Home owners and hobby builders want a full-length spirit level that goes into a small tool box. They also set posts, pipes, frames and corners, where a straight level reads one direction at a time. The product is a folding spirit level. It opens into a straight level, and bends round an inside or outside corner to read level along both arms at once. It must also read plumb and 45 degrees.

It should stay as bent when held flat by its middle, cling to steel by one long edge, and hang on a 10 mm wall hook. It will be knocked about, used in heat and frost, and dropped. It is a cheap tool, so cost weighs heavily.

The maker is a plastics moulder with an assembly line. A mould may have no more than two moving side cores, and there is no labour for fitting joints by hand.

| Need | Target or limit |
|---|---|
| Open length (trade size) | 600 mm ±5 |
| Folded size | at most 135 × 125 × 55 mm |
| Mass | at most 550 g |
| Bend at each joint | at least 90°, either way |
| Working edges, straight or bent | in one plane within 0.5 mm |
| Bubble travel | at least 2 mm for a tilt of 15 mm/m |
| Error of each reading | at most 2 mm/m |
| Hand force to bend it, 100 mm from the joint | 3 to 10 N |
| Pull on thick, clean steel | at least 20 N |
| Use | 0 to 50 °C; drop from 1 m |
| Volume | 100,000 a year |

**Design reasoning**

**What bending asks of a level**

A level is only as good as its edge. Here the edge is broken at every joint, yet it must stay in one plane within 0.5 mm, straight or bent. So the pivots must stand square to the working edges, with no end play and no rocking.

The joints must also hold by themselves. Held flat by the middle, each arm hangs on the pivot nearest the hand. At the 550 g limit that arm is about 251 mm long and weighs 0.23 kg, so it needs 0.23 × 9.81 × 0.125 = 0.28 N m. The lower hand force, 3 N at 100 mm, is 0.3 N m, so one friction range serves both needs.

**Five segments, turning about upright pins**

Pins through the broad faces, as in a folding rule, would swing the edges out of line and could not follow a corner. Upright pins keep all the lower edges in one plane.

Four segments would be 150 mm long each, over the 135 mm limit. Six would have to share 125 mm of folded depth, under 21 mm each, and need another link with two more pins. Five at 120 mm pitch fit: 119.5 mm long and 22 mm thick each.

**Two pins in every joint**

One pin in the middle of the thickness lets segments bend, but their bodies meet before they lie face to face. One pin at a face folds flat one way only. A short link with two pins does both. Its pins stand 22.5 mm apart, which leaves 0.5 mm between folded segments. Each pivot swings 93° either way, until the link's flank meets the end wall of the fork.

**Keeping the edges in line**

Both segments of a joint are pressed against the link's one flat underside. The link stands on a 19 mm pad in each lower lug, skimmed to 12.8 mm above the lower edge within 0.03 mm. Neighbours therefore step by 0.06 mm at most, and neither the link's height nor the fork's gap matters.

Squareness comes from the pin. It is fast in both lugs and fits the link's bore tightly at two short seats, 20 mm apart. Between them it runs clear.

**Friction that lasts**

Tight seats alone are the cheapest brake, but acetal relaxes. I estimate that they settle at 0.27 N m, below the 0.3 needed. So a bought disc spring, pressed to 0.6 mm between the pin's shoulder and the link, adds about 170 N that follows creep and wear. A relief under the link keeps the contact on an outer ring of 8.6 mm mean radius: 170 N × (0.25 × 8.6 + 0.15 × 2.7 mm) = 0.43 N m. With the settled seats that makes about 0.7 N m.

The pin is a steel shoulder rivet. Its 8 mm head is knurled into the upper lug, and its hollow tail is rolled over a washer under the lower lug. The spring's force returns through that washer, so it does not spread the fork. The washer loads the ABS with 170 N / 42 mm² = 4 MPa.

**Frames and covers**

The frames are ABS, which moulds cheaply and stands knocks. A solid bar of 22 × 50 mm would sink and warp, so each frame is a 2.5 mm web between 4 mm rails. The lugs are slotted into fins of about 2.5 mm. The moulds open across the thickness, with 0.6° of draft. Two side cores form the pin bores and the working edges, which therefore need no draft.

Three frames cover five places: end, plumb and mitre. The plumb frame also serves in the centre, where blank covers hide its empty window. The mitre frame stays separate, since spare vial seats would show as notches in a window. The end frames have a hanging hole in the nose.

The covers are red ABS from plain two-plate moulds, cemented on by four pegs.

**Four vials**

A level vial sits in each end frame, so a level bent round a corner reads both arms. Plumb and 45° sit between them. A bent tube would read one way up only; a barrel-shaped bore reads either way up. With a 180 mm radius the bubble moves 2 mm at 2/180, or 11 mm/m.

Acrylic cannot be stripped off a barrel-shaped core. The tube is moulded with a plain drafted bore, and the barrel is bored in afterwards. An acrylic cap is welded on ultrasonically.

**Grip on steel**

A magnetic strip would need a long groove in the working edge. Instead, eight stock discs, 10 × 2 mm, close the holes under the pins. They lie 0.2 mm inside the edge, so the plastic remains the datum.

**Making 100,000 a year**

The link is moulded in acetal, with two side cores whose pins meet at the step in the bore. The bores of the links and lower lugs are cored small and reamed by machine within 0.015 mm. Pins are cold headed from wire, knurled, ground on the neck and shank, and thinly zinc plated, to come out within 0.008 mm. Springs, washers, magnets and vial liquid are bought.

**Order of assembly**

1. Lay two springs in each link. With the link upside down, they would stand too high to enter the fork.
2. Start at the centre frame. Slide in a link, place the washer, press in the pin and roll its tail. Add the next frame, and work outward.
3. Store the riveted chain warm until its seats settle, then glue in the magnets.
4. Fill, cap and weld the vials. Lay the riveted chain on a reference at 0, 45 and 90°, and set each vial true while its glue is soft.
5. Check the readings, then cement on the covers.

**Check against the brief**

- **Open length:** met, 4 × 120 + 119.5 = 599.5 mm.
- **Folded size:** met, 119.5 × 112 × 50 mm.
- **Mass:** met, about 460 g, of which the eight pins are about 80 g.
- **Bend:** met, 93° either way at each pivot.
- **Edges in one plane:** not shown yet, and to be tested worn and at 50 °C. With bores as moulded and pins as headed, within 0.05 and 0.03 mm, a loose bore on a thin pin would have 0.04 mm of play when new, and more when worn or at 50 °C. Over 20 mm that is a kink of at least 2 mm/m, and several in one level can pass 0.5 mm. So the links and lower lugs are reamed by machine and the pins ground, at extra cost, to 0.015 + 0.008 = 0.023 mm together. The pin is 0.04 mm oversize, and at 50 °C the acetal bore opens by about 5 mm × 30 K × 0.0001 per K = 0.015 mm. The loosest fit, fresh from riveting, then still grips, by 0.04 − 0.023 − 0.015 = 0.002 mm. Settled seats keep only about 0.27/(1.1 − 0.43) = 0.4 of their grip, so at 50 °C the loosest may have 0.015 − 0.4 × 0.017 = 0.008 mm of play. That is a kink of 0.4 mm/m, and eight of them, all one way, would bow the edge by about 0.3 mm. Steps at the pads add up to 2 × 0.06 mm towards each end, which leaves under 0.1 mm for bores out of square. Their squareness has no tolerance yet and must get one.
- **Bubble travel:** met, 2 mm at 11 mm/m.
- **Readings level, plumb and 45°:** met, with two level vials.
- **Error of reading:** to be tested. An error of 2 mm/m is 0.36 mm of bubble travel, which the setting must share with the joints. At 50 °C four kinks, all one way, could tilt an end frame by 4 × 0.4 = 1.6 mm/m, so the seats need closer tolerances.
- **Hand force:** missed fresh from riveting, and in frost by the tightest pivots; to be tested once settled. I estimate 1.1 N m, or 11 N, at first, and some pivots will be stiffer. The riveted chains are therefore stored warm until the seats settle, for a time to be found by trial. That should leave (0.27 + 0.43) N m / 0.1 m = 7 N. The tightest seats and a spring 25% strong, as thin ones may be, bring a settled pivot to about 0.063/0.04 × 0.27 + 1.25 × 0.43 = 0.96 N m, or 9.6 N. At 0 °C the bores close by 5 mm × 20 K × 0.0001 per K = 0.01 mm more, which adds up to 0.01/0.04 × (1.1 − 0.43) = 0.17 N m and makes about 11 N. Closer seats and springs sorted by load must bring that under 10 N, and the tightest builds are to be tested at 0 °C too.
- **Staying bent, held by the middle:** to be tested. At 460 g an arm needs 0.24 N m against a usual 0.7, but a worn pivot at the edge of its tolerances may have no reserve; its least friction has to be worked out.
- **Pull on steel:** to be tested, an estimated 8 × 10 = 80 N.
- **Hook:** met; the hole is 13.3 mm at its narrowest.
- **Heat, frost and drop:** to be tested.
- **Volume:** not shown; the line's time to ream 16 bores and set four vials per level is still to be planned.
- **Cost:** not costed, which must be done before moulds are ordered. Eight springs and eight rivets are the price of joints that keep their friction. Reamed bores and ground pins are the price of edges that stay in line.

One weakness lies outside the targets. Held out flat by one end, the level needs 0.38 kg × 9.81 × 0.245 m = 0.91 N m at the first pivot, and it folds. A spring that cures that must add 0.91 − 0.27 = 0.64 N m, and would take the tightest pivots, even settled, to 0.64 + 0.43 = 1.07 N m, past the 10 N allowed. This stays open until the buyer says whether it matters.

design.py (build123d, millimetres) builds the pieces and their assembly, and ends with product, the parts list, where each made piece names the folder of its shop programs. Its other words: bodies: what moves as one, the first standing still; joins: how the copies of a body hold; joints: a tree, each at 0 in the pose drawn; flexible: thin and springy; stops: copies that meet at the end of a range; order: each copy with the way it comes from, and how far; show: about six seconds of the product at work; set: formed after fitting; yearly: how many are made in a year; spec: the ratings, loads, sizes and flows of such a product; tolerances: datums, sizes and fits that matter, by piece.

FILE: design.py
"""Folding spirit level: five moulded frames on four double-pin links, with four vials and a magnetic bottom edge."""
from math import sqrt

from build123d import *


# Chain. A frame or link lies with x along it, y up and z toward its front.
PITCH, HEIGHT, THICK = 120, 50, 22
LINK_SPAN = 22.5  # just over one thickness, so that frames fold face to face
PIN_X = (PITCH - LINK_SPAN) / 2
SWING = 93  # each way, until the link's flank meets the fork's end wall
POSE = {"plumb": (0, 87), "left": (-1, -1), "mitre": (0, 0), "right": (0, 0)}  # turn at a link's inner and outer pin

# Frames
DRAFT, EDGE_R, CORNER_R = 0.6, 0.5, 0.6
FORK_X, FORK_GAP = 37.5, 25.2
FIN_SLOT, FIN_SLOT_Y = 2.5, (16.25, 21.25)
MID_FIN_Y = sum(FIN_SLOT_Y) / 2
BAY = (70.4, 42, 52, 34.2, 9)  # the cover's bay: length, height, straight top, x and y of the shoulder
CORNER_POCKET = [(29.2, 21), (35.2, 12.4), (35.2, 21)]
NOSE_POCKET = [(29.2, 21), (43.5, 1), (56, 1), (56, 21)]
EYE_POCKET = [(37.3, -5), (40.8, 0), (37.3, 5)]
EYE_X, EYE_D = 49.5, 13.5
WINDOW_BORE, WALL = 26.4, 2
WEB, ROOT_R, BOSS_D = 2.5, 0.4, 13
BORE = 4.8  # for the pin's shank, in the link's foot and the lower lug
PAD_D = 19  # the lower lug's thrust pad, skimmed parallel to the measuring face
SOCKET_D, SOCKET_DEEP = 8.3, 3.2  # in the top face, leads the pin's knurl in
MAGNET_SEAT, WASHER_SEAT = (10.2, 2.2), (9.2, 4.8)  # in the bottom face, across and deep
GLUE, SEAT_END = 0.15, 0.5  # room round a vial to set it true, and at its ends

# Covers, alike front and back
COVER = (69.5, 41.7, 51.8, 34, 9)  # as BAY
DISH = (47, 32, 31.5, 22.5, 7)  # as BAY
COVER_T, COVER_R, COVER_DRAFT, WINDOW_D = 1.8, 1, 2, 27
DISH_DEEP, DISH_R, DISH_SLOPE, DISH_BLEND = 2, 2.5, 30, 1
DISH_BACK = 1  # by which the dish is wider at the back
PEG_GRID, PEG_D, PEG_LONG, PEG_HOLE, PEG_BOSS = (52, 22), 2.8, 5, 3.1, 6
COVER_Z = THICK / 2 - COVER_T
TUBE_Z = COVER_Z - DISH_DEEP - 0.2  # the window's tube stops just short of the dish

# Link
LINK_W, LINK_H = 21.5, 24.4  # it stands on the lower lug's pad and clears the upper lug
LEAVES, LEAF, LEAF_R, LEAF_DRAFT = 5, 3, 1, 1
RECESS_D, RECESS_DEEP = 15.3, 0.9  # takes the spring above
RELIEF_DEEP = 0.3  # leaves a friction ring below; too shallow for the spring, so the link goes in one way up
NECK_BORE, FOOT = 5, 1.5  # the bore is wider above its foot: it fits the pin's neck, and clears the shank
LEAD_IN, LEAD_ANGLE = 0.3, 20

# Hinge. The pin is fast in both lugs and snug at both ends of the link's bore, so the link can't rock. Its shoulder
# presses a disc spring on the link, and the link on the pad: it has no end play, and turns at 0.7 N m once settled
SPRING_OD, SPRING_ID, SPRING_T, SPRING_FREE, SPRING_FITTED = 15, 5.2, 0.4, 0.95, 0.6  # 170 N as fitted
HEAD_D, HEAD_R, HEAD_SUNK = 8, 0.3, 0.2
KNURL_D, KNURL_Z = 8.1, (1, 7)  # fast in the upper lug; its teeth are drawn as a plain band
TIGHT, NECK_LONG, NECK_RAMP = 0.04, 3.8, 0.3
SHANK_D, NECK_D = BORE + TIGHT, NECK_BORE + TIGHT
HOLLOW_D, ROLL_D, ROLL_H = 3.3, 7.4, 0.8  # the hollow tail is rolled over the washer
WASHER_D, WASHER_ID, WASHER_T = 9, 5.3, 1  # ISO 7092 M5
MAGNET_D, MAGNET_H = 10, 2
SPRING_Y = LINK_H / 2 - RECESS_DEEP
SHOULDER_Y, WASHER_Y = SPRING_Y + SPRING_FITTED, WASHER_SEAT[1] - WASHER_T - HEIGHT / 2
HEAD_H, GRIP = HEIGHT / 2 - HEAD_SUNK - SHOULDER_Y, SHOULDER_Y - WASHER_Y

# Vial, along its own z with the cap on top
LEVEL, MITRE, PLUMB = 0, 45, 90
VIAL_D, RING_GAP, RING_W, RING_DEEP = 9, 13, 0.4, 0.15
BUBBLE_LONG, BUBBLE_DEEP = 10, 3
VIAL_LONG, VIAL_END = 34, 1.5
BARREL_D, BARREL_R, BARREL_HALF = 6.6, 180, 9  # the bubble moves 2 mm for a tilt of 11 mm/m
MOUTH_D, RUN_OUT = 6.2, (0.3, 1)  # the moulded bore; the barrel is bored in it, and runs out so far in and along
CAP_D, PLUG_D, PLUG_LONG, RIDGE_D, RIDGE_H = 8.4, 6.1, 2, 7.4, 0.3
AIR_HIGH = 3.2  # the bubble of a vial that stands up or leans
THROAT_R = BARREL_D / 2 - BARREL_R + sqrt(BARREL_R**2 - BARREL_HALF**2)
MOUTH_Z = VIAL_LONG / 2 - VIAL_END


def cut_corners(length, height, top, x, y):
    """The outline of bays, covers and dishes: straight top and bottom, slanted corners, bowed ends."""
    with BuildSketch(mode=Mode.PRIVATE) as outline:
        with BuildLine():
            Polyline((x, y), (top / 2, height / 2), (-top / 2, height / 2), (-x, y))
            mirror(about=Plane.XZ)
            for side in (-1, 1):
                ThreePointArc((side * x, y), (side * length / 2, 0), (side * x, -y))
        make_face()
    return outline.sketch


def bore_mouths(xs, height, ups=(-1, 1)):
    """The lower and upper ends of the upright bores at xs, looking outward."""
    return [Location((x, up * height / 2, 0), (-up * 90, 0, 0)) for x in xs for up in ups]


def vial_seat(angle):
    """The room for a vial: a half-round bed, open to the front."""
    length, width = VIAL_LONG + 2 * SEAT_END, VIAL_D + 2 * GLUE
    with BuildPart(mode=Mode.PRIVATE) as seat:
        with BuildSketch():
            Rectangle(length, width)
        extrude(amount=TUBE_Z, taper=-DRAFT)
        with BuildSketch(Plane.YZ):
            Circle(width / 2)
            split(bisect_by=Plane.XZ)
        extrude(amount=length / 2, both=True)
    return Rot(0, 0, angle) * seat.part


def frame(vial, nose=False):
    """A frame with a fork at each end, or with a nose at +x; vial is the angle of its vial seats."""
    forks = (-1,) if nose else (-1, 1)
    pins = [side * PIN_X for side in forks]
    face, floor = Plane.XY.offset(THICK / 2), Plane.XY.offset(WEB / 2)
    with BuildPart() as part:
        # The front half of the bar
        with BuildSketch(Plane.XZ):
            SlotCenterToCenter(2 * PIN_X, THICK)
        extrude(amount=HEIGHT / 2, both=True)
        split(bisect_by=Plane.XY)
        # Forks: the link's gap, and two slots in each lug
        with BuildSketch(face):
            with Locations([(side * (FORK_X + THICK), 0) for side in forks]):
                RectangleRounded(2 * THICK, FORK_GAP, CORNER_R)
                with Locations([(0, up * y) for y in FIN_SLOT_Y for up in (-1, 1)]):
                    RectangleRounded(2 * THICK, FIN_SLOT, CORNER_R)
        extrude(amount=-THICK / 2, taper=DRAFT, mode=Mode.SUBTRACT)
        fillet([e for e in faces().sort_by(Axis.Z)[-1].edges() if abs(abs(e.center().X) - PIN_X) > 0.01], EDGE_R)
        # In each lug, a boss round the pin and a web back to the end wall
        with BuildSketch(Plane.XZ.offset(MID_FIN_Y), Plane.XZ.offset(-MID_FIN_Y)):
            for side in forks:
                with Locations((side * PIN_X, 0)):
                    Circle(BOSS_D / 2)
                with Locations((side * (FORK_X + PIN_X - 1) / 2, 0)):
                    Rectangle(PIN_X - FORK_X + 1, WEB)
        extrude(amount=2 * FIN_SLOT, both=True)
        # The pad that the link stands on
        with BuildSketch(Plane.XZ.offset(LINK_H / 2)), Locations([(x, 0) for x in pins]):
            Circle(PAD_D / 2)
        extrude(amount=FORK_GAP - LINK_H)
        split(bisect_by=Plane.XY)
        # The cover's bay and the pockets round it, down to the web
        with BuildSketch(face):
            Polygon(*CORNER_POCKET, align=None)
            mirror(about=Plane.YZ, mode=Mode.REPLACE if nose else Mode.ADD)
            if nose:
                Polygon(*NOSE_POCKET, align=None)
                with Locations((EYE_X, 0)):
                    Circle(EYE_D / 2 + WALL, mode=Mode.SUBTRACT)
                Polygon(*EYE_POCKET, align=None)
            mirror(about=Plane.XZ)
            add(cut_corners(*BAY))
            fillet(vertices(), CORNER_R)
        extrude(amount=(WEB - THICK) / 2, taper=DRAFT, mode=Mode.SUBTRACT)
        # Bosses that the cover sits on
        with BuildSketch(floor), GridLocations(*PEG_GRID, 2, 2):
            Circle(PEG_BOSS / 2)
        extrude(amount=COVER_Z - WEB / 2, taper=DRAFT)
        # The window's tube
        with BuildSketch(Plane.XY.offset(TUBE_Z)):
            Circle(WINDOW_BORE / 2 + WALL)
            Rectangle(VIAL_LONG + 2 * WALL, VIAL_D + 2 * WALL, rotation=vial)
            fillet(vertices(), CORNER_R)
        extrude(amount=WEB / 2 - TUBE_Z, taper=-DRAFT)
        # Root radii on the large pocket floors
        floors = [f for f in faces().filter_by(Plane.XY) if abs(f.center().Z - WEB / 2) < 0.01 and f.area > 100]
        fillet([e for f in floors for e in f.edges()], ROOT_R)
        # Peg holes, window and hanging hole
        with BuildSketch(Plane.XY.offset(COVER_Z)), GridLocations(*PEG_GRID, 2, 2):
            Circle(PEG_HOLE / 2)
        extrude(amount=-COVER_Z, taper=DRAFT, mode=Mode.SUBTRACT)
        with BuildSketch():
            Circle(WINDOW_BORE / 2)
        extrude(amount=TUBE_Z, taper=-DRAFT, mode=Mode.SUBTRACT)
        if nose:
            with BuildSketch(face), Locations((EYE_X, 0)):
                Circle(EYE_D / 2)
            extrude(amount=-THICK / 2, taper=DRAFT, mode=Mode.SUBTRACT)
        # The back half, the pin's stepped bores in the upper and lower lugs, and the vial's seats
        mirror(about=Plane.XY)
        with Locations(bore_mouths(pins, HEIGHT, [1])):
            CounterBoreHole(HEAD_D / 2, SOCKET_D / 2, SOCKET_DEEP, HEIGHT / 2)
        with Locations(bore_mouths(pins, HEIGHT, [-1])):
            for across, deep in (MAGNET_SEAT, WASHER_SEAT):
                CounterBoreHole(BORE / 2, across / 2, deep, HEIGHT / 2)
        add(vial_seat(vial), mode=Mode.SUBTRACT)
    return part.part


def make_end_frame():
    return frame(LEVEL, nose=True)


def make_plumb_frame():
    """Also the centre frame, where blank covers hide its empty window."""
    return frame(PLUMB)


def make_mitre_frame():
    return frame(MITRE)


def make_link():
    pitch = (LINK_H - LEAF) / (LEAVES - 1)
    with BuildPart() as link:
        # The front half: a round-ended block, slotted into leaves
        with BuildSketch(Plane.XZ):
            SlotCenterToCenter(LINK_SPAN, LINK_W)
        extrude(amount=LINK_H / 2, both=True)
        split(bisect_by=Plane.XY)
        with BuildSketch(), GridLocations(0, pitch, 1, LEAVES - 1):
            Rectangle(PITCH, pitch - LEAF)
        extrude(amount=LINK_W, taper=-LEAF_DRAFT, mode=Mode.SUBTRACT)
        tips = faces().filter_by(Plane.XY).group_by(Axis.Z)[-1]
        fillet([e for e in tips.edges() if abs(e.center().X) < 0.01], LEAF_R)
        # Two bosses and a web tie the leaves together
        with BuildSketch(Plane.XZ):
            with GridLocations(LINK_SPAN, 0, 2, 1):
                Circle(BOSS_D / 2)
            Rectangle(LINK_SPAN, WEB)
            fillet(vertices(), CORNER_R)
        extrude(amount=(LINK_H - LEAF) / 2, both=True)
        split(bisect_by=Plane.XY)
        mirror(about=Plane.XY)
        # Stepped bores, with the friction ring's relief below and the spring's recess and a lead-in above
        pins = (-LINK_SPAN / 2, LINK_SPAN / 2)
        with Locations(bore_mouths(pins, LINK_H, [-1])):
            CounterBoreHole(BORE / 2, RECESS_D / 2, RELIEF_DEEP, LINK_H / 2)
        with Locations(bore_mouths(pins, LINK_H, [1])):
            CounterBoreHole(NECK_BORE / 2, RECESS_D / 2, RECESS_DEEP, LINK_H - RELIEF_DEEP - FOOT)
        with Locations(bore_mouths(pins, 2 * SPRING_Y, [1])):
            CounterSinkHole(NECK_BORE / 2, NECK_BORE / 2 + LEAD_IN, SPRING_Y, LEAD_ANGLE)
    return link.part


def make_blank_cover():
    with BuildPart() as cover:
        with BuildSketch():
            add(cut_corners(*COVER))
            fillet(vertices(), COVER_R)
        extrude(amount=COVER_T, taper=COVER_DRAFT)
        # The dish, with an even wall behind it
        with BuildSketch():
            add(cut_corners(*DISH))
            fillet(vertices(), DISH_R)
            offset(amount=DISH_BACK)
        extrude(amount=-DISH_DEEP, taper=DISH_SLOPE)
        with BuildSketch(Plane.XY.offset(COVER_T)):
            add(cut_corners(*DISH))
            fillet(vertices(), DISH_R)
        extrude(amount=-DISH_DEEP, taper=DISH_SLOPE, mode=Mode.SUBTRACT)
        rim = faces().sort_by(Axis.Z)[-1].inner_wires()[0]
        floor = faces().filter_by(Plane.XY).filter_by_position(Axis.Z, COVER_T - DISH_DEEP - 0.01, COVER_T - DISH_DEEP + 0.01)
        fillet(rim.edges() + floor.edges(), DISH_BLEND)
        # Pegs
        with BuildSketch(), GridLocations(*PEG_GRID, 2, 2):
            Circle(PEG_D / 2)
        extrude(amount=-PEG_LONG, taper=DRAFT)
        chamfer(edges().group_by(Axis.Z)[0], LEAD_IN)
    return cover.part


def make_window_cover():
    with BuildPart() as cover:
        add(make_blank_cover())
        with BuildSketch(Plane.XY.offset(-DISH_DEEP)):
            Circle(WINDOW_D / 2)
        extrude(amount=COVER_T, taper=-COVER_DRAFT, mode=Mode.SUBTRACT)
    return cover.part


def make_hinge_pin(tail=None):
    """A shoulder rivet with its shoulder at z = 0; tail is what stands out of the washer before it is rolled over."""
    with BuildPart() as pin:
        with BuildSketch():
            Circle(HEAD_D / 2)
        extrude(amount=HEAD_H)
        fillet(edges().filter_by(GeomType.CIRCLE), HEAD_R)
        with BuildSketch(Plane.XY.offset(KNURL_Z[0])):
            Circle(KNURL_D / 2)
        extrude(amount=KNURL_Z[1] - KNURL_Z[0])
        with BuildSketch():
            Circle(NECK_D / 2)
        extrude(amount=-NECK_LONG)
        with Locations((0, 0, -NECK_LONG - NECK_RAMP / 2)):
            Cone(SHANK_D / 2, NECK_D / 2, NECK_RAMP)
        with BuildSketch():
            Circle(SHANK_D / 2)
        extrude(amount=-GRIP)
        with BuildSketch(Plane.XY.offset(-GRIP)):
            Circle((SHANK_D if tail else ROLL_D) / 2)
        extrude(amount=-(tail or ROLL_H))
        fillet(edges().sort_by(Axis.Z)[0], HEAD_R)
        with BuildSketch(Plane.XY.offset(-GRIP)):
            Circle(HOLLOW_D / 2)
        extrude(amount=-SHANK_D, mode=Mode.SUBTRACT)
    return pin.part


def make_disc_spring():
    """Drawn unloaded; the pin's shoulder presses its inner edge down to SPRING_FITTED."""
    with BuildPart() as spring:
        with BuildSketch(Plane.XZ):
            Polygon((SPRING_OD / 2, 0), (SPRING_OD / 2, SPRING_T), (SPRING_ID / 2, SPRING_FREE), (SPRING_ID / 2, SPRING_FREE - SPRING_T), align=None)
        revolve(axis=Axis.Z)
    return spring.part


def make_washer():
    with BuildPart() as washer:
        with BuildSketch():
            Circle(WASHER_D / 2)
            Circle(WASHER_ID / 2, mode=Mode.SUBTRACT)
        extrude(amount=WASHER_T)
    return washer.part


def make_magnet():
    with BuildPart() as magnet:
        with BuildSketch():
            Circle(MAGNET_D / 2)
        extrude(amount=MAGNET_H)
        chamfer(edges().filter_by(GeomType.CIRCLE), 0.15)
    return magnet.part


def vial_bore(top, barrel=True):
    """The inside of a vial up to z = top: the moulded bore, and the barrel that is bored in it."""
    with BuildPart(mode=Mode.PRIVATE) as bore:
        with BuildSketch(Plane.XY.offset(MOUTH_Z)):
            Circle(MOUTH_D / 2)
        extrude(amount=-2 * MOUTH_Z, taper=DRAFT)
        fillet(edges().sort_by(Axis.Z)[0], CORNER_R)
        if barrel:
            r, z = THROAT_R - RUN_OUT[0], BARREL_HALF + RUN_OUT[1]
            with BuildSketch(Plane.XZ):
                with BuildLine():
                    ThreePointArc((THROAT_R, -BARREL_HALF), (BARREL_D / 2, 0), (THROAT_R, BARREL_HALF))
                    Polyline((THROAT_R, BARREL_HALF), (r, z), (0, z), (0, -z), (r, -z), (THROAT_R, -BARREL_HALF))
                make_face()
            revolve(axis=Axis.Z)
        split(bisect_by=Plane.XY.offset(top), keep=Keep.BOTTOM)
    return bore.part


def make_vial_tube(barrel=True):
    with BuildPart() as tube:
        with BuildSketch(Plane.XY.offset(MOUTH_Z)):
            Circle(VIAL_D / 2)
        extrude(amount=VIAL_END - VIAL_LONG)
        add(vial_bore(MOUTH_Z, barrel), mode=Mode.SUBTRACT)
        # The two rings that the bubble is read between
        with BuildSketch(Plane.XZ), Locations((VIAL_D / 2, 0)), GridLocations(0, RING_GAP, 1, 2):
            Rectangle(2 * RING_DEEP, RING_W)
        revolve(axis=Axis.Z, mode=Mode.SUBTRACT)
    return tube.part


def make_vial_cap():
    with BuildPart() as cap:
        with BuildSketch(Plane.XY.offset(RIDGE_H)):
            Circle(CAP_D / 2)
        extrude(amount=VIAL_END - RIDGE_H, taper=COVER_DRAFT)
        with BuildSketch(Plane.XY.offset(RIDGE_H)):
            Circle(PLUG_D / 2)
        extrude(amount=-PLUG_LONG - RIDGE_H, taper=DRAFT)
        chamfer(edges().sort_by(Axis.Z)[0], LEAD_IN)
        # The ridge that melts into the tube's rim in the ultrasonic weld; the cap is drawn standing on it
        with BuildSketch(Plane.XZ), Locations((RIDGE_D / 2, RIDGE_H / 2)):
            Trapezoid(2 * RIDGE_H, RIDGE_H, 60, rotation=180)
        revolve(axis=Axis.Z)
    return cap.part


def make_level_fill():
    """The liquid in a vial that lies level, with its bubble between the rings."""
    with BuildPart() as fill:
        add(vial_bore(MOUTH_Z - PLUG_LONG))
        with BuildSketch(Plane.XZ.offset(-BARREL_D / 2)):
            SlotOverall(BUBBLE_LONG, 2 * BUBBLE_DEEP, rotation=90)
            split(bisect_by=Plane.YZ)
        revolve(axis=Axis((0, BARREL_D / 2, 0), (0, 0, 1)), mode=Mode.SUBTRACT)
    return fill.part


def make_raised_fill():
    """The liquid in a vial that stands up or leans, with its bubble under the cap."""
    # In the 45 degree vial its surface lies level; drawn square to the tube
    return vial_bore(MOUTH_Z - PLUG_LONG - AIR_HIGH)


# Where the frames, links and pins stand, from the centre outward
CHAIN = [("centre", "plumb", -1), ("plumb", "left", -1), ("centre", "mitre", 1), ("mitre", "right", 1)]
VIALS = {"left": LEVEL, "right": LEVEL, "plumb": PLUMB, "mitre": MITRE}
SIDES = (Pos(0, 0, COVER_Z), Rot(0, 180, 0) * Pos(0, 0, COVER_Z))
place, pivots = {"centre": Pos(0, 0, HEIGHT / 2) * Rot(90, 0, 0)}, []
for inner, outer, side in CHAIN:
    first = place[inner] * Pos(side * PIN_X, 0, 0)
    place[f"{outer} link"] = first * Rot(0, POSE[outer][0], 0) * Pos(side * LINK_SPAN / 2, 0, 0)
    second = place[f"{outer} link"] * Pos(side * LINK_SPAN / 2, 0, 0)
    place[outer] = second * Rot(0, POSE[outer][1], 0) * Pos(side * PIN_X, 0, 0)
    pivots += [first.position, second.position]
place["left"] *= Rot(0, 180, 0)  # its nose points to the left, so its vial seats open to the back
vials = [place[name] * Rot(0, 0, angle) * Rot(0, 90, 0) for name, angle in VIALS.items()]

frames = {"centre": "Plumb frame-2", "left": "End frame-1", "right": "End frame-2", "plumb": "Plumb frame-1", "mitre": "Mitre frame-1"}
bodies = {name: [copy] for name, copy in frames.items()}
joins, joints, stops, order = [], [], [], []

# The chain is riveted together; each pin is fast in its frame, and its spring holds the link down on that frame's pad
for k, (inner, outer, side) in enumerate(CHAIN):
    steps = [{"put": [f"Link-{k + 1}"]}, {"put": [f"Disc spring-{2 * k + j}" for j in (1, 2)], "from": [0, 0, 1], "travel": 5}]
    order += [{"group": f"{outer} link", "steps": steps}]
order += [{"put": [frames["centre"]]}]
for k, (inner, outer, side) in enumerate(CHAIN):
    link, link_body = f"Link-{k + 1}", f"{outer} link"
    bodies[link_body] = [link]
    for j, (on, moves, owner, comes) in enumerate([(inner, link_body, inner, f"@{link_body}"), (link_body, outer, outer, frames[outer])]):
        n, ends = 2 * k + j, [way * SWING - POSE[outer][j] for way in (-1, 1)]
        pin, spring, washer, magnet = (f"{piece}-{n + 1}" for piece in ("Hinge pin", "Disc spring", "Washer", "Magnet"))
        bodies[owner] += [pin, washer, magnet]
        bodies[link_body] += [spring]
        joins += [[pin, frames[owner], "press"], [pin, washer, "stake"], [magnet, frames[owner], "glue"]]
        joints += [{"name": moves, "type": "hinge", "on": on, "moves": moves, "at": list(pivots[n]), "axis": [0, 0, 1], "range": ends, "holds_by": [spring, pin]}]
        stops += [{"joint": moves, "at": end, "between": [link, frames[owner]]} for end in ends]
        order += [{"put": [comes], "from": list(Plane(place[link_body]).x_dir * side), "travel": 40},
                  {"put": [washer], "from": [0, 0, -1], "travel": 10}, {"put": [pin], "from": [0, 0, 1], "travel": 55}]
order += [{"put": [f"Magnet-{n + 1}" for n in range(len(pivots))], "from": [0, 0, -1], "travel": 10}]

# The vials are filled and sealed, then set true in soft epoxy while the riveted chain lies on a reference at 0, 45 and 90 degrees
for n, (name, fill) in enumerate(zip(VIALS, ["Level fill-1", "Level fill-2", "Raised fill-1", "Raised fill-2"]), 1):
    tube, cap = f"Vial tube-{n}", f"Vial cap-{n}"
    bodies[name] += [tube, fill, cap]
    joins += [[cap, tube, "weld"], [tube, frames[name], "glue"]]  # an ultrasonic weld
    steps = [{"put": [tube]}, {"put": [fill], "in_place": "poured"}, {"put": [cap], "from": list(Plane(vials[n - 1]).z_dir), "travel": 10}]
    order += [{"group": f"{name} vial", "steps": steps}, {"put": [f"@{name} vial"], "from": list(Plane(place[name]).z_dir), "travel": 25}]

# The covers go on once the readings are checked
covers = {name: [f"Window cover-{2 * n + 1}", f"Window cover-{2 * n + 2}"] for n, name in enumerate(VIALS)}
covers["centre"] = ["Blank cover-1", "Blank cover-2"]
for name, pair in covers.items():
    bodies[name] += pair
    joins += [[cover, frames[name], "glue"] for cover in pair]  # gap-filling ABS cement on pegs and bosses
    order += [{"put": [cover], "from": list(Plane(place[name]).z_dir * side), "travel": 15} for cover, side in zip(pair, (1, -1))]


def bent(**turns):
    """The joint values at which each named frame's link has this turn at both pins, and the others are straight."""
    return {joint: turns.get(name, 0) - turn for name in POSE for joint, turn in zip((f"{name} link", name), POSE[name])}

BORE_BAND, REAMED_BAND, PIN_BAND = [-0.05, 0.05], [-0.015, 0.015], [-0.008, 0.008]  # as moulded, reamed and ground
BLACK, RED = "#23252b plastic", "#e8301f plastic"
LIQUID = {"bought": "vial liquid, dyed mineral spirit, 0.8 ml", "material": "liquid", "finish": "#d8ec6e plastic", "grams": 0.6}

product = {
    "name": "Folding spirit level, 600 mm",
    "yearly": 100000,
    "pieces": {
        "End frame": {"folder": "end_frame", "material": "ABS", "finish": BLACK},
        "Plumb frame": {"folder": "plumb_frame", "material": "ABS", "finish": BLACK},
        "Mitre frame": {"folder": "mitre_frame", "material": "ABS", "finish": BLACK},
        "Link": {"folder": "link", "material": "acetal (POM)", "finish": RED},
        "Window cover": {"folder": "window_cover", "material": "ABS", "finish": RED},
        "Blank cover": {"folder": "blank_cover", "material": "ABS", "finish": RED},
        "Hinge pin": {"folder": "hinge_pin", "material": "cold-heading steel C10C", "finish": "zinc steel", "set": True},
        "Vial tube": {"folder": "vial_tube", "material": "acrylic", "finish": "clear"},
        "Vial cap": {"folder": "vial_cap", "material": "acrylic", "finish": "clear"},
        "Level fill": LIQUID,
        "Raised fill": LIQUID,
        "Disc spring": {"bought": "disc spring 15 x 5.2 x 0.4, 0.95 high, 175 N", "material": "spring steel 51CrV4", "finish": "zinc flake, grey", "grams": 0.5, "flexible": True},
        "Washer": {"bought": "washer ISO 7092 M5, 5.3 x 9 x 1", "material": "steel", "finish": "zinc steel", "grams": 0.3},
        "Magnet": {"bought": "MAGNET 10x2"},
    },
    "bodies": bodies,
    "joins": joins,
    "joints": joints,
    "stops": stops,
    "order": order,
    "show": [
        {"move": bent(), "seconds": 1.2},  # straight
        {"move": bent(plumb=45, mitre=-45), "seconds": 1.2},  # round a post
        {"move": bent(plumb=90, left=-90, mitre=90, right=-90), "seconds": 2.2},  # folded
        {"move": {joint["name"]: 0 for joint in joints}, "seconds": 1.8},  # into a corner
    ],
    "tolerances": {
        **{name: {"datums": [[0, -HEIGHT / 2, 0]], "features": [feature for side in forks for feature in (
            {"at": [side * PIN_X, -LINK_H / 2, PAD_D / 2 - 1], "place": 0.03},
            {"at": [side * PIN_X, FIN_SLOT_Y[0], HEAD_D / 2], "size": BORE_BAND},
            {"at": [side * PIN_X, -FIN_SLOT_Y[0], BORE / 2], "size": REAMED_BAND})]}
           for name, forks in (("End frame", [-1]), ("Plumb frame", [-1, 1]), ("Mitre frame", [-1, 1]))},
        "Link": {"datums": [[0, -LINK_H / 2, 0]], "features": [feature for x in (-LINK_SPAN / 2, LINK_SPAN / 2) for feature in (
            {"at": [x, SPRING_Y, SPRING_OD / 2 - 1], "place": 0.08},
            {"at": [x, 0, NECK_BORE / 2], "size": REAMED_BAND},
            {"at": [x, RELIEF_DEEP + (FOOT - LINK_H) / 2, BORE / 2], "size": REAMED_BAND})]},
        "Hinge pin": {"datums": [[0, 0, HEAD_H]], "features": [
            {"at": [NECK_D / 2, 0, -NECK_LONG / 2], "size": PIN_BAND},
            {"at": [SHANK_D / 2, 0, -GRIP / 2], "size": PIN_BAND}]},
    },
    "spec": {"size": [None, None, HEIGHT], "grams": 460, "celsius": [0, 50], "drop_mm": 1000},
}

if __name__ == "__main__":
    end_frame, link, window_cover, blank_cover = make_end_frame(), make_link(), make_window_cover(), make_blank_cover()
    pin, spring, washer, magnet = make_hinge_pin(), make_disc_spring(), make_washer(), make_magnet()
    plumb_frame, tube, cap = make_plumb_frame(), make_vial_tube(), make_vial_cap()
    level_fill, raised_fill = make_level_fill(), make_raised_fill()
    assembly = Compound(children=[
        place["plumb"] * plumb_frame,  # Plumb frame-1
        place["centre"] * plumb_frame,  # Plumb frame-2
        place["mitre"] * make_mitre_frame(),  # Mitre frame-1
        place["left"] * end_frame,  # End frame-1
        place["right"] * end_frame,  # End frame-2
        *[place[f"{outer} link"] * link for _, outer, _ in CHAIN],  # Link
        *[Pos(at) * Pos(0, 0, SHOULDER_Y) * pin for at in pivots],  # Hinge pin
        *[Pos(at) * Pos(0, 0, SPRING_Y) * spring for at in pivots],  # Disc spring
        *[Pos(at) * Pos(0, 0, WASHER_Y) * washer for at in pivots],  # Washer
        *[Pos(at.X, at.Y, MAGNET_SEAT[1] - MAGNET_H) * magnet for at in pivots],  # Magnet
        *[place[name] * side * window_cover for name in VIALS for side in SIDES],  # Window cover
        *[place["centre"] * side * blank_cover for side in SIDES],  # Blank cover
        *[at * tube for at in vials],  # Vial tube
        *[at * Pos(0, 0, MOUTH_Z) * cap for at in vials],  # Vial cap
        *[at * level_fill for at in vials[:2]],  # Level fill
        *[at * raised_fill for at in vials[2:]],  # Raised fill
    ])
